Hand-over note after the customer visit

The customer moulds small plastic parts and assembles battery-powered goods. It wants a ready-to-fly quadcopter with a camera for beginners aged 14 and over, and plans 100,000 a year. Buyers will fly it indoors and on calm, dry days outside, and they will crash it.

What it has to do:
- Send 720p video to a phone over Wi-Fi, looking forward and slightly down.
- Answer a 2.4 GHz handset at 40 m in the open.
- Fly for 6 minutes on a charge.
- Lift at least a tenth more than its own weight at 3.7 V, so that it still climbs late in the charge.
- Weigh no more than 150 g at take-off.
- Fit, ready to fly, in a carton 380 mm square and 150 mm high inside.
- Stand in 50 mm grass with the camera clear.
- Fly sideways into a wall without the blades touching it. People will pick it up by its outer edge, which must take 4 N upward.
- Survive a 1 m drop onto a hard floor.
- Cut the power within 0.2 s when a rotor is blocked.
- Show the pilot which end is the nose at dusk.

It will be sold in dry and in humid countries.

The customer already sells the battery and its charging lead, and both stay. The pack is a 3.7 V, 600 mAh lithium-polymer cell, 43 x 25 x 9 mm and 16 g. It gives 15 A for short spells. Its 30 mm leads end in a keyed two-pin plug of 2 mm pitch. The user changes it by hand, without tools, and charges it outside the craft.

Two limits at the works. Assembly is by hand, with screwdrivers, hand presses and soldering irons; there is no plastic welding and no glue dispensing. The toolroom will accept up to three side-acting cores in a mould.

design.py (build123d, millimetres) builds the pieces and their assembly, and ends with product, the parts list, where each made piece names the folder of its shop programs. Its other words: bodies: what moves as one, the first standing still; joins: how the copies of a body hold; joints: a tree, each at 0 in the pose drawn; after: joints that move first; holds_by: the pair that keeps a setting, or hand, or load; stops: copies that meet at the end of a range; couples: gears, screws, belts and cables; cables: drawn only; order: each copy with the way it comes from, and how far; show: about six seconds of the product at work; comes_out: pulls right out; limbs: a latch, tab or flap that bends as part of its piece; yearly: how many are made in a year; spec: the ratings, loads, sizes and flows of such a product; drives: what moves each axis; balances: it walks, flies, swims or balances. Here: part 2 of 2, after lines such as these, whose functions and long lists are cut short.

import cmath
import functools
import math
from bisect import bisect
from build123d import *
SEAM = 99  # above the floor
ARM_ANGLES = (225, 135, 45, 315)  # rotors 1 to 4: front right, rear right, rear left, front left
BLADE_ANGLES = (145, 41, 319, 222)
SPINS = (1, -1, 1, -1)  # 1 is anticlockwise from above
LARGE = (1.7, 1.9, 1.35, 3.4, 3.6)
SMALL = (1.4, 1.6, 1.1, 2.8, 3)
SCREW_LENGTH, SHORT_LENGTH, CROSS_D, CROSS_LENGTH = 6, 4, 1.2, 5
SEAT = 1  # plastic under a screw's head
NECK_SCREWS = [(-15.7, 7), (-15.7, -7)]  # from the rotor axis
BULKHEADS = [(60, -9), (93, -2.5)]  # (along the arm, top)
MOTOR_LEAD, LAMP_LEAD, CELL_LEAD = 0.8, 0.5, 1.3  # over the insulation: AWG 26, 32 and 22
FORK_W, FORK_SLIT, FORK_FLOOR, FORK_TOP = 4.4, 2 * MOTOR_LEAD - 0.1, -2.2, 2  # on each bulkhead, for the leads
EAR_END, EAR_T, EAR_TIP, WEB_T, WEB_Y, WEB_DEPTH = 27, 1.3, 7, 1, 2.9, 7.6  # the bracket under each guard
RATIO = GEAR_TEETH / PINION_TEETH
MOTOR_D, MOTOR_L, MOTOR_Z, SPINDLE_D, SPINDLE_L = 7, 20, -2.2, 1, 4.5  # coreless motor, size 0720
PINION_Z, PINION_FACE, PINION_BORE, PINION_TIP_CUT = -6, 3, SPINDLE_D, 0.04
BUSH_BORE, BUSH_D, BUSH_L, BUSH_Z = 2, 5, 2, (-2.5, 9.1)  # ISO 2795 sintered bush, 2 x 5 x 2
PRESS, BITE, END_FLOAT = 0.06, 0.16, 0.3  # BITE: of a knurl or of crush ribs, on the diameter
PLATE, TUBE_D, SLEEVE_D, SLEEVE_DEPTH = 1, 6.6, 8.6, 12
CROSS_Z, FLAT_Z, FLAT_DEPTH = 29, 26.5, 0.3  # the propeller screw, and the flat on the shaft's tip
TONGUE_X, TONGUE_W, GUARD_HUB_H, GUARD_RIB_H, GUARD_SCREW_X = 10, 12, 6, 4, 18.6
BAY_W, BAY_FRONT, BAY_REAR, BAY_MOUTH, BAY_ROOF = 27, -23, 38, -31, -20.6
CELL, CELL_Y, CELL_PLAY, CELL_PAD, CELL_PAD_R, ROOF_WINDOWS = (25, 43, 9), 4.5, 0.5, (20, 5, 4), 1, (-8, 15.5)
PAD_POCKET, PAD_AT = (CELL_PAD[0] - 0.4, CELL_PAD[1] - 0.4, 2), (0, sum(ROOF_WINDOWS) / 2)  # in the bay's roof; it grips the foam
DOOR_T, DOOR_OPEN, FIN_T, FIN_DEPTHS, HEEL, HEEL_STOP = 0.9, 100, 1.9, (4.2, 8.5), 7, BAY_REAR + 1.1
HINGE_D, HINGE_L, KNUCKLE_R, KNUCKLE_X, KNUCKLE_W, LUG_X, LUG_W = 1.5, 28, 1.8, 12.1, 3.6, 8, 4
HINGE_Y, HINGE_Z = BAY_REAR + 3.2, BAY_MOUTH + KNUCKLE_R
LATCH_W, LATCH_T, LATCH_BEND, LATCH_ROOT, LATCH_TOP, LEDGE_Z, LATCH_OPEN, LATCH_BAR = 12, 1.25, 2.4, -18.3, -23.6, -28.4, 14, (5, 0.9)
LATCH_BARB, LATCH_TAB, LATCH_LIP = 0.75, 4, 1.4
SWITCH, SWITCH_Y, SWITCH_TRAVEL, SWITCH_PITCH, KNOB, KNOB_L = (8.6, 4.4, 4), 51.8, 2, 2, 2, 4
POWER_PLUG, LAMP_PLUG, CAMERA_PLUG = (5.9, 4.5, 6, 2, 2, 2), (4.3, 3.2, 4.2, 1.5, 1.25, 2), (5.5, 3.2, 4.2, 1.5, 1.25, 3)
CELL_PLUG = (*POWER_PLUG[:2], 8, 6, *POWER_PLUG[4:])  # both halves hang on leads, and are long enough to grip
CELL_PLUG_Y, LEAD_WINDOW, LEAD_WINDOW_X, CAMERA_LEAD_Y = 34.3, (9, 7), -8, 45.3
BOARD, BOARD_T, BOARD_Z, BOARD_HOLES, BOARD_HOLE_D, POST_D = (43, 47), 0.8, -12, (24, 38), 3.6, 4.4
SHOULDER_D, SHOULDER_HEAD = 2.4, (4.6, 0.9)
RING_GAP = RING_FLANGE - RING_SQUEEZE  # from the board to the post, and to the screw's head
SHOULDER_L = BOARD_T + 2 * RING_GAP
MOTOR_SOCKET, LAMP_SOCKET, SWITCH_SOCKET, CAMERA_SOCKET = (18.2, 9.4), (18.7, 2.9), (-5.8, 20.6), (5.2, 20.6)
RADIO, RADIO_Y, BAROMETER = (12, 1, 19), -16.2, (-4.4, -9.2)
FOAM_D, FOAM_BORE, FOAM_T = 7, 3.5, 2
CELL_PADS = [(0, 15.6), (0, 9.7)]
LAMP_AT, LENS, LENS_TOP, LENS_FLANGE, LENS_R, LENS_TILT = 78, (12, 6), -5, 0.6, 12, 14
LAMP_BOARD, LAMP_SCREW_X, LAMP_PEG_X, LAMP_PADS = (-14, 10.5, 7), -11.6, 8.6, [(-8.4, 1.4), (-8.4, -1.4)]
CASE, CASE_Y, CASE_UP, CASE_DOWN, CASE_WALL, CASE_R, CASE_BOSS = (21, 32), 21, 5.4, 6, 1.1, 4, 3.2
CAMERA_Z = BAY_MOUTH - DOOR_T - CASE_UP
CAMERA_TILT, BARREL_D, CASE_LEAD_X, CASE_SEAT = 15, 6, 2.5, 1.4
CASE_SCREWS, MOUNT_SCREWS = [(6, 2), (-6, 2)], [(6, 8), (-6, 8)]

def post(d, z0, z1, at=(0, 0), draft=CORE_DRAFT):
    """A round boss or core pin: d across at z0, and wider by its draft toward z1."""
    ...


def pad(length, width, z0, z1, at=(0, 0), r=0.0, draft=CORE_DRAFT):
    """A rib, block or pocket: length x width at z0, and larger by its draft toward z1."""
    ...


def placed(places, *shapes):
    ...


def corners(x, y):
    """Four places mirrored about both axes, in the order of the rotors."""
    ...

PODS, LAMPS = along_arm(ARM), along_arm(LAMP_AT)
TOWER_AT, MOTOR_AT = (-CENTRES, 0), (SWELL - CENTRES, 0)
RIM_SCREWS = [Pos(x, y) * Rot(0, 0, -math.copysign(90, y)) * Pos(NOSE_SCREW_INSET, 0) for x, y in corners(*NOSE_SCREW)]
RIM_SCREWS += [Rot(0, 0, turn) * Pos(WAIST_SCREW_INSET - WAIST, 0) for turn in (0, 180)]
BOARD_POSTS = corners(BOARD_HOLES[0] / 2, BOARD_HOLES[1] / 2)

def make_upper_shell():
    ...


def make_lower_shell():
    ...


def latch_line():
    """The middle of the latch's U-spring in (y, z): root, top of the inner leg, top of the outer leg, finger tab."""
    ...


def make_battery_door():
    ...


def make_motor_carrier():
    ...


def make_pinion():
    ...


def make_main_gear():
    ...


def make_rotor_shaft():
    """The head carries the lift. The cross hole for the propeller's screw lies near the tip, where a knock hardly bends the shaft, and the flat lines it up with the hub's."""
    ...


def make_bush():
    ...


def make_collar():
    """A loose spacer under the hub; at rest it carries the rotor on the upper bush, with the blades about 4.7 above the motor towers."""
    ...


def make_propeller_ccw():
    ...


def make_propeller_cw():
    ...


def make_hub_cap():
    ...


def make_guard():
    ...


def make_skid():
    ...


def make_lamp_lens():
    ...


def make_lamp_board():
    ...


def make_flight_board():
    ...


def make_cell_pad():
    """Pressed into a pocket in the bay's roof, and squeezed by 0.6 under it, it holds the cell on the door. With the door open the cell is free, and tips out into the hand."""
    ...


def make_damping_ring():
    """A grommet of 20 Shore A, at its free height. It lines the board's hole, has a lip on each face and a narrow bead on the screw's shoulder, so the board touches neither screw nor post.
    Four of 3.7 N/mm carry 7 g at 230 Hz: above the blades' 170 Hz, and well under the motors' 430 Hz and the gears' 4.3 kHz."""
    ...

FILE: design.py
def make_foam_ring():
    """Stuck to the board round the barometer; with its lid it keeps the rotors' draught off the sensor."""
    with BuildPart() as ring:
        with BuildSketch():
            Circle(FOAM_D / 2)
            Circle(FOAM_BORE / 2, mode=Mode.SUBTRACT)
        extrude(amount=FOAM_T)
    return ring.part


def make_foam_lid():
    with BuildPart() as lid:
        with BuildSketch():
            Circle(FOAM_D / 2)
        extrude(amount=FOAM_T)
    return lid.part


LENS_AXIS = Pos(0, 3 - CASE[1] / 2, 0) * Rot(90 + CAMERA_TILT, 0, 0)  # z points out through the lens


def case_half(side, wall=0.0):
    """The upper (side 1) or lower (side -1) half of the camera case, or its hollow."""
    depth = (CASE_UP if side > 0 else CASE_DOWN) - wall
    with BuildPart() as half:
        add(pad(CASE[0] - 2 * wall, CASE[1] - 2 * wall, 0, side * depth, r=CASE_R - wall, draft=-2))
        fillet(half.faces().sort_by(Axis.Z)[-1 if side > 0 else 0].edges(), (1.5 if side > 0 else 3) - wall)
    return half.part


def lens_notch(side):
    """A half's share of the opening for the tilted lens: level, and open toward the parting."""
    centre = (LENS_AXIS * Pos(0, 0, 2.5)).position
    r = BARREL_D / 2 + 0.4
    with BuildPart() as notch:
        with BuildSketch(Plane.XZ.offset(-centre.Y)):
            with Locations((0, centre.Z)):
                Circle(r)
            if side < 0:
                Polygon((-r, centre.Z), (r, centre.Z), (r + 0.05, 0), (-r - 0.05, 0), align=None)
        extrude(amount=3, both=True)
        add(pad(4 * r, 4.6, 0, side * CASE_DOWN, (0, centre.Y), draft=-3), mode=Mode.INTERSECT)
    return notch.part


def case_room(side):
    """The hollow of a case half with the notch for the lens, less its bosses."""
    hollow = case_half(side, CASE_WALL)
    with BuildPart() as room:
        add([hollow, lens_notch(side)])
        if side > 0:
            add([post(CASE_BOSS, 0, CASE_UP, at) for at in CASE_SCREWS] + [post(CASE_BOSS, 1.6, CASE_UP, at) for at in MOUNT_SCREWS], mode=Mode.SUBTRACT)
            add([post(SMALL[2], CASE_UP - CASE_WALL, -1, at, 0) for at in CASE_SCREWS] + [post(SMALL[2], CASE_UP, 1, at, 0) for at in MOUNT_SCREWS])
            add(pad(2, 4, 2, -1, (CASE_LEAD_X, CASE[1] / 2 - 1)))  # the cable leaves here
        else:
            add([post(SMALL[4] + 2, -BOARD_T, -CASE_DOWN, at) for at in CASE_SCREWS], mode=Mode.SUBTRACT)
    return room.part


def case_openings():
    """Screw wells and cooling slots in the lower half of the camera case."""
    return [*[post(SMALL[4], -BOARD_T - CASE_SEAT, -CASE_DOWN - 1, at) for at in CASE_SCREWS], *[post(SMALL[1], -0.3, -3, at, 0) for at in CASE_SCREWS],
            *[pad(10, 1.3, -CASE_DOWN + CASE_WALL + 0.5, -CASE_DOWN - 1, (0, y), 1.3) for y in (6.5, 9, 11.5)]]


def make_camera_top():
    outside, room = case_half(1), case_room(1)
    with BuildPart() as top:
        add(outside)
        add(room, mode=Mode.SUBTRACT)
    return top.part


def make_camera_bottom():
    outside, room = case_half(-1), case_room(-1)
    with BuildPart() as bottom:
        add(outside)
        add([room, *case_openings()], mode=Mode.SUBTRACT)
    return bottom.part


# ---------------------------------------------------------------- bought parts

def make_screw(d, length):
    """Pan-head tapping screw with a cross recess."""
    with BuildPart() as screw:
        with BuildSketch(Plane.XZ):
            Polygon((0, -length), (0.1 * d, -length), (d / 2, 0.8 * d - length), (d / 2, 0), (0.95 * d, 0), (0.95 * d, 0.45 * d), (0.65 * d, 0.8 * d), (0, 0.8 * d), align=None)
        revolve()
        with Locations((0, 0, 0.8 * d)):
            Box(d, d / 4, d, mode=Mode.SUBTRACT)
            Box(d / 4, d, d, mode=Mode.SUBTRACT)
    return screw.part


def make_shoulder_screw():
    """Its shoulder tightens on the post, so that both lips of the ring are squeezed by a set amount."""
    d, step, (head_d, head_h) = LARGE[0], -SHOULDER_L, SHOULDER_HEAD
    with BuildPart() as screw:
        with BuildSketch(Plane.XZ):
            Polygon((0, step - SHORT_LENGTH), (0.3 * d, step - SHORT_LENGTH), (d / 2, step - SHORT_LENGTH + 0.6), (d / 2, step), (SHOULDER_D / 2, step), (SHOULDER_D / 2, 0),
                    (head_d / 2, 0), (head_d / 2, head_h / 2), (head_d / 3, head_h), (0, head_h), align=None)
        revolve()
        with Locations((0, 0, head_h)):
            Box(d, d / 4, d, mode=Mode.SUBTRACT)
            Box(d / 4, d, d, mode=Mode.SUBTRACT)
    return screw.part


def make_motor():
    with BuildPart() as motor:
        add(post(MOTOR_D, MOTOR_Z, MOTOR_Z + MOTOR_L, draft=0))
        chamfer(motor.edges().filter_by(GeomType.CIRCLE), 0.3)
        add(post(SPINDLE_D + 0.04, MOTOR_Z, MOTOR_Z + MOTOR_L - 2, draft=0), mode=Mode.SUBTRACT)
    return motor.part


def make_motor_shaft():
    with BuildPart() as spindle:
        add([post(SPINDLE_D, MOTOR_Z - SPINDLE_L, MOTOR_Z + MOTOR_L - 2.05, draft=0), post(SPINDLE_D + BITE / 2, PINION_Z, PINION_Z + PINION_FACE, draft=0)])
    return spindle.part


def make_hinge_pin():
    seat = HINGE_L / 2 + LUG_X
    with BuildPart() as pin:
        add([post(HINGE_D, 0, HINGE_L, draft=0), post(HINGE_D + BITE, seat - LUG_W / 2, seat + LUG_W / 2, draft=0)])
        chamfer(pin.edges().sort_by(Axis.Z)[0], 0.2)
    return pin.part


def make_battery():
    with BuildPart() as battery:
        Box(*CELL, align=(Align.CENTER, Align.CENTER, Align.MIN))
        fillet(battery.edges(), 1.8)
    return battery.part


def plug_nose(size, tight=0.0):
    """The keyed nose of a plug, or the slightly tighter room for it."""
    length, width, height = size[:3]
    return [pad(length - 1.1 - tight, width - 1.4, 1.2, height, draft=0), pad(1, 1, 1.2, height, (0, width / 2 - 0.5), draft=0)]


def make_socket(size):
    with BuildPart() as socket:
        add(pad(*size[:2], 0, size[2], draft=0))
        add(plug_nose(size, PRESS / 2), mode=Mode.SUBTRACT)
    return socket.part


def make_plug(size):
    with BuildPart() as plug:
        add([*plug_nose(size), pad(size[0] - 0.4, size[1] - 0.4, size[2], size[2] + size[3], draft=0)])
    return plug.part


def make_switch():
    with BuildPart() as switch:
        Box(*SWITCH)
        with Locations((0, SWITCH[1] / 4, 0)):
            Box(KNOB + SWITCH_TRAVEL, SWITCH[1] / 2, KNOB + 0.1, mode=Mode.SUBTRACT)
    return switch.part


def make_switch_knob():
    with BuildPart() as knob:
        with Locations((-SWITCH_TRAVEL / 2, 0, 0)):
            Box(KNOB, SWITCH[1] / 2 + KNOB_L, KNOB, align=(Align.CENTER, Align.MIN, Align.CENTER))
    return knob.part


def make_radio():
    with BuildPart() as radio:
        Box(*RADIO, align=(Align.CENTER, Align.CENTER, Align.MIN))
        add([pad(8 * 1.27, 2, 0, 1.5, draft=0), pad(4, 0.9, 5, 9, (-2, 0.9), draft=0), pad(3.2, 0.8, 6, 8.5, (3, 0.85), draft=0), pad(2.6, 1.2, 15, 17.6, (0, 1.05), draft=0)])  # header, chip, crystal, antenna socket
    return radio.part


def make_camera_module():
    with BuildPart() as module:
        with BuildSketch(Plane.XY.offset(-BOARD_T)):
            with Locations((0, 1.5)):
                RectangleRounded(CASE[0] - 3, CASE[1] - 6, 2.5)
            with Locations(*CASE_SCREWS):
                Circle(SMALL[1] / 2, mode=Mode.SUBTRACT)
        extrude(amount=BOARD_T)
        add(pad(12, 8, -BOARD_T, -2.8, (0, 9.5), draft=0))  # radio shield
        add(placed([LENS_AXIS], pad(7, 6.4, -3.5, 0.6, draft=0), post(BARREL_D, 0, 3.6, draft=0)))
        add(post(BARREL_D - 2.5, 3.1, 4, draft=0).moved(LENS_AXIS), mode=Mode.SUBTRACT)
    return module.part


# ---------------------------------------------------------------- assembly

BODY = Pos(0, 0, SEAM)
DOWN = Rot(180, 0, 0)
DRIVES = [BODY * pod for pod in PODS]
MOTORS = [drive * Pos(*MOTOR_AT) for drive in DRIVES]
ROTORS = [Pos(drive.position) * Rot(0, 0, angle) for drive, angle in zip(DRIVES, BLADE_ANGLES)]
ON_BOARD = BODY * Pos(0, 0, BOARD_Z + BOARD_T)
MOTOR_PLUGS = [ON_BOARD * Pos(x, y) * Rot(0, 0, math.copysign(90, x)) for x, y in corners(*MOTOR_SOCKET)]
LAMP_PLUGS = [ON_BOARD * Pos(x, y) * Rot(0, 0, math.copysign(90, x)) for x, y in corners(*LAMP_SOCKET)]
SWITCH_PLUG_AT, CAMERA_PLUG_AT = ON_BOARD * Pos(*SWITCH_SOCKET), ON_BOARD * Pos(*CAMERA_SOCKET)
CELL_PLUG_AT = BODY * Location(Plane((-sum(CELL_PLUG[2:4]) / 2, CELL_PLUG_Y, BAY_MOUTH + CELL_PLUG[1] / 2), (0, 1, 0), (1, 0, 0)))  # across the bay, behind the cell
LAMP_BOARDS = [BODY * lamp * Pos(0, 0, LENS_TOP + 0.8 + BOARD_T) * DOWN for lamp in LAMPS]
CAMERA = BODY * Pos(0, CASE_Y, CAMERA_Z)
CELL_AT = BODY * Pos(0, CELL_Y, BAY_MOUTH)
SWITCH_AT = BODY * Pos(0, SWITCH_Y, -SWITCH[2] / 2)

if __name__ == "__main__":
    carrier, motor, motor_shaft, pinion, gear = make_motor_carrier(), make_motor(), make_motor_shaft(), make_pinion(), make_main_gear()
    shaft, bush, collar, cap, ccw, cw = make_rotor_shaft(), make_bush(), make_collar(), make_hub_cap(), make_propeller_ccw(), make_propeller_cw()
    guard, skid, lens, lamp_board, ring = make_guard(), make_skid(), make_lamp_lens(), make_lamp_board(), make_damping_ring()
    large, small, cross = make_screw(LARGE[0], SCREW_LENGTH), make_screw(SMALL[0], SCREW_LENGTH), make_screw(CROSS_D, CROSS_LENGTH)
    short, shouldered = make_screw(SMALL[0], SHORT_LENGTH), make_shoulder_screw()
    power_socket, power_plug, lamp_socket, lamp_plug = make_socket(POWER_PLUG), make_plug(POWER_PLUG), make_socket(LAMP_PLUG), make_plug(LAMP_PLUG)
    assembly = Compound(children=[
        BODY * make_lower_shell(),  # Lower shell-1
        BODY * make_upper_shell(),  # Upper shell-1
        *[place * guard for place in DRIVES],  # Guard
        *[Rot(0, 0, turn) * skid for turn in (0, 180)],  # Skid
        *[place * ccw for place in ROTORS[0::2]],  # Propeller CCW
        *[place * cw for place in ROTORS[1::2]],  # Propeller CW
        *[place * cap for place in ROTORS],  # Hub cap
        *[place * Pos(0, 2.3, CROSS_Z) * Rot(-90, 0, 0) * cross for place in ROTORS],  # Propeller screw
        *[place * collar for place in ROTORS],  # Collar
        *[place * shaft for place in ROTORS],  # Rotor shaft
        *[place * gear for place in DRIVES],  # Main gear
        *[place * carrier for place in DRIVES],  # Motor carrier
        *[place * Pos(0, 0, z) * bush for place in DRIVES for z in BUSH_Z],  # Bush
        *[place * motor for place in MOTORS],  # Motor
        *[place * motor_shaft for place in MOTORS],  # Motor shaft
        *[place * pinion for place in MOTORS],  # Pinion
        *[place * Pos(*at, -PLATE - SEAT) * DOWN * large for place in DRIVES for at in NECK_SCREWS],  # Neck screw
        *[BODY * place * Pos(0, 0, -SEAT) * DOWN * small for place in RIM_SCREWS],  # Rim screw
        *[place * Pos(GUARD_SCREW_X, 0, -EAR_T) * DOWN * large for place in DRIVES],  # Guard screw
        *[BODY * place * lens for place in LAMPS],  # Lamp lens
        *[place * lamp_board for place in LAMP_BOARDS[0::3]],  # Red lamp board
        *[place * lamp_board for place in LAMP_BOARDS[1:3]],  # Green lamp board
        *[place * Pos(LAMP_SCREW_X, 0) * DOWN * small for place in LAMP_BOARDS],  # Lamp screw
        BODY * Pos(0, 0, BOARD_Z) * make_flight_board(),  # Flight board-1
        *[BODY * Pos(*at, BOARD_Z) * ring for at in BOARD_POSTS],  # Damping ring
        *[ON_BOARD * Pos(*at, RING_GAP) * shouldered for at in BOARD_POSTS],  # Board screw
        ON_BOARD * Pos(0, RADIO_Y) * make_radio(),  # Radio module-1
        ON_BOARD * Pos(*BAROMETER) * make_foam_ring(),  # Foam ring-1
        ON_BOARD * Pos(*BAROMETER, FOAM_T) * make_foam_lid(),  # Foam lid-1
        *[place * power_socket for place in MOTOR_PLUGS],  # Motor socket
        *[place * power_plug for place in MOTOR_PLUGS],  # Motor plug
        *[place * lamp_socket for place in LAMP_PLUGS],  # Lamp socket
        *[place * lamp_plug for place in LAMP_PLUGS],  # Lamp plug
        SWITCH_PLUG_AT * lamp_socket,  # Switch socket-1
        SWITCH_PLUG_AT * lamp_plug,  # Switch plug-1
        CELL_PLUG_AT * make_socket(CELL_PLUG),  # Battery socket-1
        CELL_PLUG_AT * make_plug(CELL_PLUG),  # Battery plug-1
        CAMERA_PLUG_AT * make_socket(CAMERA_PLUG),  # Camera socket-1
        CAMERA_PLUG_AT * make_plug(CAMERA_PLUG),  # Camera plug-1
        SWITCH_AT * make_switch(),  # Switch-1
        SWITCH_AT * make_switch_knob(),  # Switch knob-1
        CELL_AT * make_battery(),  # Battery-1
        BODY * Pos(*PAD_AT, BAY_ROOF + PAD_POCKET[2] - CELL_PAD[2]) * make_cell_pad(),  # Cell pad-1
        BODY * make_battery_door(),  # Battery door-1
        BODY * Pos(-HINGE_L / 2, HINGE_Y, HINGE_Z) * Rot(0, 90, 0) * make_hinge_pin(),  # Hinge pin-1
        CAMERA * make_camera_top(),  # Camera top-1
        CAMERA * make_camera_bottom(),  # Camera bottom-1
        CAMERA * make_camera_module(),  # Camera module-1
        *[CAMERA * Pos(*at, -BOARD_T - CASE_SEAT) * DOWN * small for at in CASE_SCREWS],  # Case screw
        *[CAMERA * Pos(*at, CASE_UP + DOOR_T) * short for at in MOUNT_SCREWS],  # Camera screw
    ])


# ---------------------------------------------------------------- wiring

UP, SINK = (0, 0, 1), (0, 0, -1)
FOUR = (1, 2, 3, 4)
PROPELLERS = ("Propeller CCW-1", "Propeller CW-1", "Propeller CCW-2", "Propeller CW-2")
LAMP_BOARD_NAMES = ("Red lamp board-1", "Green lamp board-1", "Green lamp board-2", "Red lamp board-2")


def spot(place, point=(0, 0, 0)):
    return [round(v, 3) for v in (place * Pos(*point)).position]


def way(place, direction):
    return [round(v, 3) for v in ((place * Pos(*direction)).position - place.position).normalized()]


def via(place, point, direction, body="frame"):
    return [body, spot(place, point), way(place, direction)]


def pin(size, k):
    """Where the lead of pin k leaves a plug."""
    return ((k - (size[5] - 1) / 2) * size[4], 0, size[2] + size[3])


def wire(d, colour, *through):
    return {"d": d, "finish": colour + " plastic", "through": list(through)}


def arm_wires(k):
    """The motor pair and the lamp pair of arm k. Red and blue leads mark one direction, white and black the other.
    The motors are alike and every plug has plus on its first pin, so under a clockwise rotor the plus lead leaves the other terminal, and the pair crosses before the plug.
    The carrier's slit holds the motor pair taut along the can; the two forks hold it below the seam, with the lamp pair under it."""
    drive, lamp, arm = DRIVES[k], BODY * LAMPS[k], BODY * Rot(0, 0, ARM_ANGLES[k])
    inward, top, down_x = (-1, 0, 0), MOTOR_Z + MOTOR_L, MOTOR_AT[0] - (MOTOR_D + MOTOR_LEAD) / 2 - 0.05
    lamp_z, motor_z = FORK_FLOOR + LAMP_LEAD / 2 + 0.1, FORK_FLOOR + LAMP_LEAD + MOTOR_LEAD / 2 + 0.2
    (inner_fork, _), (outer_fork, _) = BULKHEADS
    for n, side in enumerate((-1, 1)):
        y = side * SPINS[k] * (FORK_SLIT - MOTOR_LEAD) / 2
        yield wire(MOTOR_LEAD, (("red", "blue"), ("white", "black"))[SPINS[k] < 0][n],
                   via(drive, (down_x + 4.4, y, top), UP), via(drive, (down_x + 2.2, y, top + 2.4), inward), via(drive, (down_x, y, top), SINK),
                   via(drive, (down_x, y, 5), SINK), via(drive, (down_x - 3.5, y, 1), (-1, 0, -0.4)), via(arm, (outer_fork, y, motor_z), inward), via(arm, (inner_fork, y, motor_z), inward),
                   via(arm, (32, y, 4 + 2 * n * (SPINS[k] < 0)), inward), via(MOTOR_PLUGS[k], pin(POWER_PLUG, n), SINK))
        x, y = LAMP_PADS[n]
        between = math.copysign(LAMP_LEAD / 2, y)
        yield wire(LAMP_LEAD, ("yellow", "black")[n], via(lamp, (x, y, LENS_TOP + 0.8 + BOARD_T), UP), via(lamp, (x - 2.5, y, lamp_z + 0.2), inward),
                   via(arm, (inner_fork, between, lamp_z), inward), via(arm, (40, between, lamp_z), inward),
                   via(LAMP_PLUGS[k], Vector(pin(LAMP_PLUG, n)) + Vector(0, -3, 4), (0, 1, 0)), via(LAMP_PLUGS[k], pin(LAMP_PLUG, n), SINK))


def body_wires():
    ahead, left, roof = (0, -1, 0), (-1, 0, 0), BAY_ROOF - CELL_LEAD / 2 - 0.3
    end, bend = sum(CELL_PLUG[2:4]) / 2, 3 * CELL_LEAD + 0.2
    for n, colour in enumerate(("red", "black")):
        across = pin(CELL_PLUG, n)[0]
        y = CELL_PLUG_Y + across
        # The cell's leads are 30 long and fold back over the plug. The board's draw out 25 past the bay's mouth, so the plug is worked in the open, between the fingers.
        yield wire(CELL_LEAD, colour, via(CELL_PLUG_AT, pin(CELL_PLUG, n), UP, "cell"), via(BODY, (end + bend, y - 1.5, roof - 3.6), (0, -0.4, 1), "cell"),
                   via(BODY, (end, y - 3, roof), left, "cell"), via(BODY, (-1 - n, y - 3, roof - 0.5), left, "cell"),
                   via(BODY, (-6 - 2 * n, CELL_Y + CELL[1] / 2, BAY_MOUTH + 0.7 * CELL[2]), ahead, "cell"))
        yield wire(CELL_LEAD, colour, via(CELL_PLUG_AT, (across, 0, 0), SINK, "cell"), via(BODY, (-end - bend, y, BAY_MOUTH + CELL_PLUG[1] / 2 + bend), UP, "cell"),
                   via(BODY, (-end - bend, y, BOARD_Z), UP), via(BODY, (-5 - 2 * n, 25 - 2 * n, 7 + 2 * n), (0.4, -1, 0)), via(ON_BOARD, CELL_PADS[n], SINK))
        yield wire(0.8, "red", via(SWITCH_AT, ((1 - n) * SWITCH_PITCH, -SWITCH[1] / 2, 0), ahead),  # the pin on the "on" side, and the common pin in the middle
                   via(BODY, (-1.5 - 1.5 * n, 28, 1), (-0.3, -1, 0)), via(SWITCH_PLUG_AT, pin(LAMP_PLUG, 1 - n), SINK))
    yield wire(1.2, "black", via(CAMERA, (CASE_LEAD_X, CASE[1] / 2 - 3, 0.7), (0, 1, 0), "door"), via(CAMERA, (CASE_LEAD_X, CASE[1] / 2 + 2, 0.7), (0, 1, 0), "door"),
               via(BODY, (1, CAMERA_LEAD_Y + 1, HINGE_Z), UP), via(BODY, (0, CAMERA_LEAD_Y, BAY_ROOF), UP), via(BODY, (CAMERA_SOCKET[0], 29, 2), ahead), via(CAMERA_PLUG_AT, pin(CAMERA_PLUG, 1), SINK))
    # The antenna is a quarter wave, 31 mm, with a free end
    yield wire(0.8, "grey", via(ON_BOARD, (0, RADIO_Y, RADIO[2]), UP), via(BODY, (0, RADIO_Y - 4, 11.5), ahead), via(BODY, (0, RADIO_Y - 29, 11.5), ahead))


def copies(name, count=4):
    return [f"{name}-{k + 1}" for k in range(count)]


def put(names, direction=UP, travel=40):
    return {"put": [names] if isinstance(names, str) else list(names), "from": list(direction), "travel": travel}


def drive_steps(k):
    return [{"group": f"geared shaft {k}", "steps": [{"put": [f"Rotor shaft-{k}"]}, put(f"Main gear-{k}")]},
            {"group": f"motor {k}", "steps": [{"put": [f"Motor-{k}", f"Motor shaft-{k}"]}, put(f"Pinion-{k}", SINK, 8)]},
            {"group": f"drive {k}", "steps": [{"put": [f"Motor carrier-{k}"]}, put(f"Bush-{2 * k - 1}", SINK, 6), put(f"Bush-{2 * k}", UP, 6),
                                              put(f"@geared shaft {k}", SINK), put(f"@motor {k}", UP, 25)]},
            put(f"@drive {k}")]


def made(name, material, finish, folder=None):
    return {name: {"folder": folder or name.lower().replace(" ", "_"), "material": material, "finish": finish}}


def bought(names, what, material, finish, grams):
    return {name: {"bought": what, "material": material, "finish": finish, "grams": grams} for name in names}


WHITE = "#f4f4f6 plastic"
HINGE = spot(BODY, (0, HINGE_Y, HINGE_Z))
MOTOR_NAME = "coreless brushed DC motor 7 x 20, 3.7 V 7 W, knurled shaft"
SWITCH_NAME = "slide switch SK-12D07, 0.5 A"
BOARD_SOCKETS = [*copies("Motor socket"), *copies("Lamp socket"), "Switch socket-1", "Camera socket-1"]

product = {
    "name": "Toy camera quadcopter, 340 mm",
    "yearly": 100000,
    "pieces": {
        **made("Lower shell", "PP", WHITE), **made("Upper shell", "PP", WHITE), **made("Battery door", "PP", WHITE),
        **made("Guard", "PP", WHITE), **made("Skid", "PP", WHITE), **made("Propeller CCW", "PP", WHITE), **made("Propeller CW", "PP", WHITE),
        **made("Hub cap", "ABS", "chrome"), **made("Collar", "acetal (POM)", WHITE), **made("Rotor shaft", "stainless steel 304", "stainless steel"),
        **made("Main gear", "acetal (POM)", WHITE), **made("Pinion", "PA6", "#dfe3e8 plastic"), **made("Motor carrier", "PA6", WHITE),
        **made("Bush", "sintered bronze", "bronze"), **made("Lamp lens", "PS", "clear"),
        **made("Red lamp board", "FR4", "green plastic"), **made("Green lamp board", "FR4", "green plastic"), **made("Flight board", "FR4", "green plastic"),
        **made("Cell pad", "foam", "black foam"),
        **made("Damping ring", "silicone", "grey rubber"), **made("Foam ring", "foam", "black foam"), **made("Foam lid", "foam", "black foam"),
        **made("Camera top", "ABS", WHITE), **made("Camera bottom", "ABS", WHITE),
        **bought(["Motor"], MOTOR_NAME, "steel", "blackened steel", 3.15), **bought(["Motor shaft"], MOTOR_NAME, "steel", "steel", 0.14),
        **bought(["Battery"], "lithium-polymer pouch cell 3.7 V 600 mAh 25C with protection board", "aluminium", "aluminium", 16),
        **bought(["Camera module"], "720p Wi-Fi camera module 3.7 V 0.9 W", "FR4", "black plastic", 2.8),
        **bought(["Radio module"], "2.4 GHz radio module nRF24L01+ 12 x 19, 8 pins at 1.27, 3 V, wire antenna", "FR4", "green plastic", 0.5),
        **bought(["Switch"], SWITCH_NAME, "steel", "steel", 0.3), **bought(["Switch knob"], SWITCH_NAME, "PA6", "black plastic", 0.03),
        **bought(["Motor socket"], "2.0 mm socket, 2 solid pins, 4.5 A", "PA6", "#efe8d5 plastic", 0.12), **bought(["Motor plug"], "2.0 mm plug for 2 solid pins, 4.5 A", "PA6", WHITE, 0.08),
        **bought(["Lamp socket", "Switch socket"], "1.25 mm socket, 2 pins, 1 A", "PA6", "#efe8d5 plastic", 0.05), **bought(["Lamp plug", "Switch plug"], "1.25 mm plug, 2 pins, 1 A", "PA6", WHITE, 0.03),
        **bought(["Battery socket"], "2.0 mm in-line battery socket, 2 solid pins, 9 A, 15 A for 10 s", "PA6", WHITE, 0.2),
        **bought(["Battery plug"], "2.0 mm in-line battery plug, 2 pins, 9 A, 15 A for 10 s", "PA6", "red plastic", 0.2),
        **bought(["Camera socket"], "1.25 mm socket, 3 pins, 1 A", "PA6", "#efe8d5 plastic", 0.07), **bought(["Camera plug"], "1.25 mm plug, 3 pins, 1 A", "PA6", WHITE, 0.04),
        **bought(["Hinge pin"], f"knurled steel hinge pin {HINGE_D} x {HINGE_L}", "steel", "steel", 0.39),
        "Propeller screw": {"bought": f"TAPPING {CROSS_D}x{CROSS_LENGTH}"},
        **{name: {"bought": f"TAPPING {LARGE[0]}x{SCREW_LENGTH}"} for name in ("Neck screw", "Guard screw")},
        **{name: {"bought": f"TAPPING {SMALL[0]}x{SCREW_LENGTH}"} for name in ("Rim screw", "Lamp screw", "Case screw")},
        "Camera screw": {"bought": f"TAPPING {SMALL[0]}x{SHORT_LENGTH}"},
        "Board screw": {"bought": f"shouldered tapping screw {LARGE[0]} x {SHORT_LENGTH}, shoulder {SHOULDER_D} x {SHOULDER_L:.1f}", "material": "steel", "finish": "zinc steel", "grams": 0.35,
                        "threads": [{"male": True, "d": LARGE[0], "pitch": -0.64, "from": [0, 0, -SHOULDER_L], "to": [0, 0, -SHOULDER_L - SHORT_LENGTH]}]},
    },
    "bodies": {
        "frame": ["Lower shell-1"],
        **{f"rotor {k}": [PROPELLERS[k - 1], *[f"{name}-{k}" for name in ("Rotor shaft", "Main gear", "Collar", "Hub cap", "Propeller screw")]] for k in FOUR},
        **{f"armature {k}": [f"Motor shaft-{k}", f"Pinion-{k}"] for k in FOUR},
        "door": ["Battery door-1", "Camera top-1", "Camera bottom-1", "Camera module-1", *copies("Case screw", 2), *copies("Camera screw", 2)],
        "knob": ["Switch knob-1"],
        "cell": ["Battery-1", "Battery socket-1", "Battery plug-1"],
    },
    "joins": [
        *[[f"{a}-{k}", f"{b}-{k}", "press"] for k in FOUR for a, b in (("Pinion", "Motor shaft"), ("Motor", "Motor carrier"), ("Main gear", "Rotor shaft"))],
        *[[f"Bush-{k + 1}", f"Motor carrier-{k // 2 + 1}", "press"] for k in range(8)],  # each lies on a shoulder, captive behind the gear or the collar
        *[[f"Hub cap-{k}", PROPELLERS[k - 1], "press"] for k in FOUR],  # its bead springs into a groove in the hub
        ["Hinge pin-1", "Lower shell-1", "press"], ["Cell pad-1", "Lower shell-1", "press"],
        *[[name, "Lower shell-1", "snap"] for name in copies("Skid", 2)],
        *[[name, "Flight board-1", "solder"] for name in (*BOARD_SOCKETS, "Radio module-1")],
        # Plugs hold by their contacts and detents, and are pulled by hand
        *[[f"{kind} plug-{k + 1}", f"{kind} socket-{k + 1}", "press"] for kind, count in (("Motor", 4), ("Lamp", 4), ("Switch", 1), ("Battery", 1), ("Camera", 1)) for k in range(count)],
        # The barometer's foam pieces have adhesive backs
        ["Foam ring-1", "Flight board-1", "glue"], ["Foam lid-1", "Foam ring-1", "glue"],
    ],
    "joints": [
        *[{"name": f"rotor {k}", "type": "hinge", "on": "frame", "moves": f"rotor {k}", "at": spot(DRIVES[k - 1]), "axis": [0, 0, 1]} for k in FOUR],
        *[{"name": f"motor {k}", "type": "hinge", "on": "frame", "moves": f"armature {k}", "at": spot(MOTORS[k - 1]), "axis": [0, 0, 1]} for k in FOUR],
        {"name": "door", "type": "hinge", "on": "frame", "moves": "door", "at": HINGE, "axis": [1, 0, 0], "range": [0, DOOR_OPEN], "after": {"latch": LATCH_OPEN},
         "holds_by": ["Battery door-1", "Lower shell-1"]},
        # Only the door keeps the cell in. With the door open it drops into the hand, and draws the mated plugs out after it.
        {"name": "cell", "type": "slide", "on": "frame", "moves": "cell", "at": spot(CELL_AT), "axis": list(SINK), "range": [0, 20], "comes_out": True,
         "after": {"latch": LATCH_OPEN, "door": DOOR_OPEN}, "holds_by": ["Battery-1", "Battery door-1"]},
        {"name": "switch", "type": "slide", "on": "frame", "moves": "knob", "at": spot(SWITCH_AT), "axis": [1, 0, 0], "range": [0, SWITCH_TRAVEL], "holds_by": ["Switch-1", "Switch knob-1"]},
    ],
    "limbs": [{"name": "latch", "of": "Battery door-1", "box": [[-LATCH_W / 2 - 0.2, BAY_FRONT - 2, BAY_MOUTH - LATCH_TAB - 2], [LATCH_W / 2 + 0.2, LATCH_ROOT - 0.15 - LATCH_BEND / 2, LATCH_TOP]],
               "at": spot(BODY, (0, *latch_line()[2])), "axis": [1, 0, 0], "range": [0, LATCH_OPEN]}],
    "stops": [{"joint": "door", "at": at, "between": ["Battery door-1", "Lower shell-1"]} for at in (0, DOOR_OPEN)]
             + [{"joint": "switch", "at": at, "between": ["Switch knob-1", "Switch-1"]} for at in (0, SWITCH_TRAVEL)],
    "couples": [{"follows": f"motor {k}", "drive": f"rotor {k}", "ratio": -RATIO, "between": [f"Pinion-{k}", f"Main gear-{k}"]} for k in FOUR],
    # The motor (0.91 ohm) gives 0.85 mN m at 1.5 A and 2.3 mN m stalled at 4.06 A; the stage passes 88 % of it. A rotor lifts its 33 g at 4,350 rpm on 3.7 mN m.
    # With the losses in cell and leads, full throttle gives 46 g at 5,200 rpm on a full cell, and 42 g at 4,950 rpm at 3.7 V: 1.4 and 1.3 times the weight.
    "drives": [{"joint": f"rotor {k}", "by": [f"Motor-{k}", f"Motor shaft-{k}"], "rated": 0.0045, "peak": 0.012, "speed": 5200 * 6, "brake": False} for k in FOUR],
    "balances": True,
    # Rails: VBAT, 3.7 V from the cell, 5 to 7 A in flight and 7.6 A at full power, by the in-line plug and two AWG 22 leads to J1.
    #        With all four rotors held, a full cell (4.2 V behind 0.06 ohm) drives 13.8 A for the 0.1 s until the cut-off; cell and plug bear 15 A.
    #        The cell's own protection board opens on a short circuit or a flat cell.
    #        VSW, 3.7 V 0.3 A, from VBAT through the 0.5 A resettable fuse F1 and the tail switch (two leads to socket SW1); it feeds the regulator and the camera.
    #        3.0 V 50 mA from regulator U2, for controller U1, inertial sensor U3, barometer U4 and the radio module at J4.
    # Motors 1 to 4, 1.8 A each at full power and 4.06 A stalled: MOSFETs Q1 to Q4 with flywheel diodes, 4.5 A sockets J11 to J14, an AWG 26 pair along each arm.
    #        Each MOSFET returns through a 20 milliohm shunt, R11 to R14, which U1 reads in every on-pulse. Over 2.8 A for 0.1 s is a jam: all four gates go low
    #        until the throttle is shut. That puts 1.5 J into the held motor, and warms it by 1 K.
    # Lamps 1 to 4, 13 to 18 mA each: MOSFET Q5, sockets J21 to J24, a pair of 0.5 mm leads along each arm.
    # Camera, 0.25 A and a serial line: its three-core cable runs round the hinge and through the belly to socket J3.
    # There are no brakes or encoders. The switch is the stop: without VSW, resistors hold all four gates low. No motor current passes through it.
    "cables": [*[lead for k in range(4) for lead in arm_wires(k)], *body_wires()],

    "order": [
        {"put": ["Lower shell-1"]},
        put(copies("Lamp lens")), put(LAMP_BOARD_NAMES), put(copies("Lamp screw")),
        put(["Switch-1", "Switch knob-1"]),
        *[step for k in FOUR for step in drive_steps(k)],
        {"group": "board", "steps": [{"put": ["Flight board-1"]}, put([*BOARD_SOCKETS, "Radio module-1", "Foam ring-1"], UP, 15), put("Foam lid-1", UP, 15), put(copies("Damping ring"), UP, 10)]},
        put("@board"), put(copies("Board screw")), put([*copies("Motor plug"), *copies("Lamp plug"), "Switch plug-1"]),
        # The battery socket's two leads are soldered to the board on the bench, and it drops through the roof's window as the board goes in.
        {"group": "plugs", "steps": [{"put": ["Battery socket-1"]}, put("Battery plug-1", (1, 0, 0), 10)]}, put("@plugs", SINK, 20),
        put("Cell pad-1", SINK, 20), put("Battery-1", SINK, 20),
        {"group": "camera", "steps": [{"put": ["Camera top-1"]}, put("Camera module-1", SINK, 15), put("Camera bottom-1", SINK, 15), put(copies("Case screw", 2), SINK, 15)]},
        {"group": "hatch", "steps": [{"put": ["Battery door-1"]}, put("@camera", SINK, 10), put(copies("Camera screw", 2), UP, 15)]},
        put("@hatch", SINK, 15), put("Hinge pin-1", (1, 0, 0), 25), put("Camera plug-1"),
        put("Upper shell-1", UP, 45), put([*copies("Neck screw", 8), *copies("Rim screw", 6)], SINK),
        put(copies("Collar"), UP, 25), put(PROPELLERS, UP, 25),
        *[put(f"Propeller screw-{k}", way(ROTORS[k - 1], (0, 1, 0)), 7) for k in FOUR], put(copies("Hub cap"), UP, 10),
        *[put(f"Guard-{k}", way(DRIVES[k - 1], (1, 0, 0)), 25) for k in FOUR], put(copies("Guard screw"), SINK, 15),
        put(copies("Skid", 2), SINK, 20),
    ],
    "show": [
        {"move": {"switch": SWITCH_TRAVEL}, "seconds": 0.4}, {"light": True, "seconds": 0.3},
        *[{"move": {f"rotor {k}": 360 * turns[k - 1] * SPINS[k - 1] for k in FOUR}, "seconds": 1.4, "steady": True}
          for turns in ((1, 1, 1, 1), (4, 4, 4, 4), (6.5, 7.5, 7.5, 6.5), (10, 10, 11, 9))],
    ],
    "spec": {"size": [340, 340, 134], "grams": 133, "volts": 3.7, "watts": 22, "run_hours": 0.1},
}
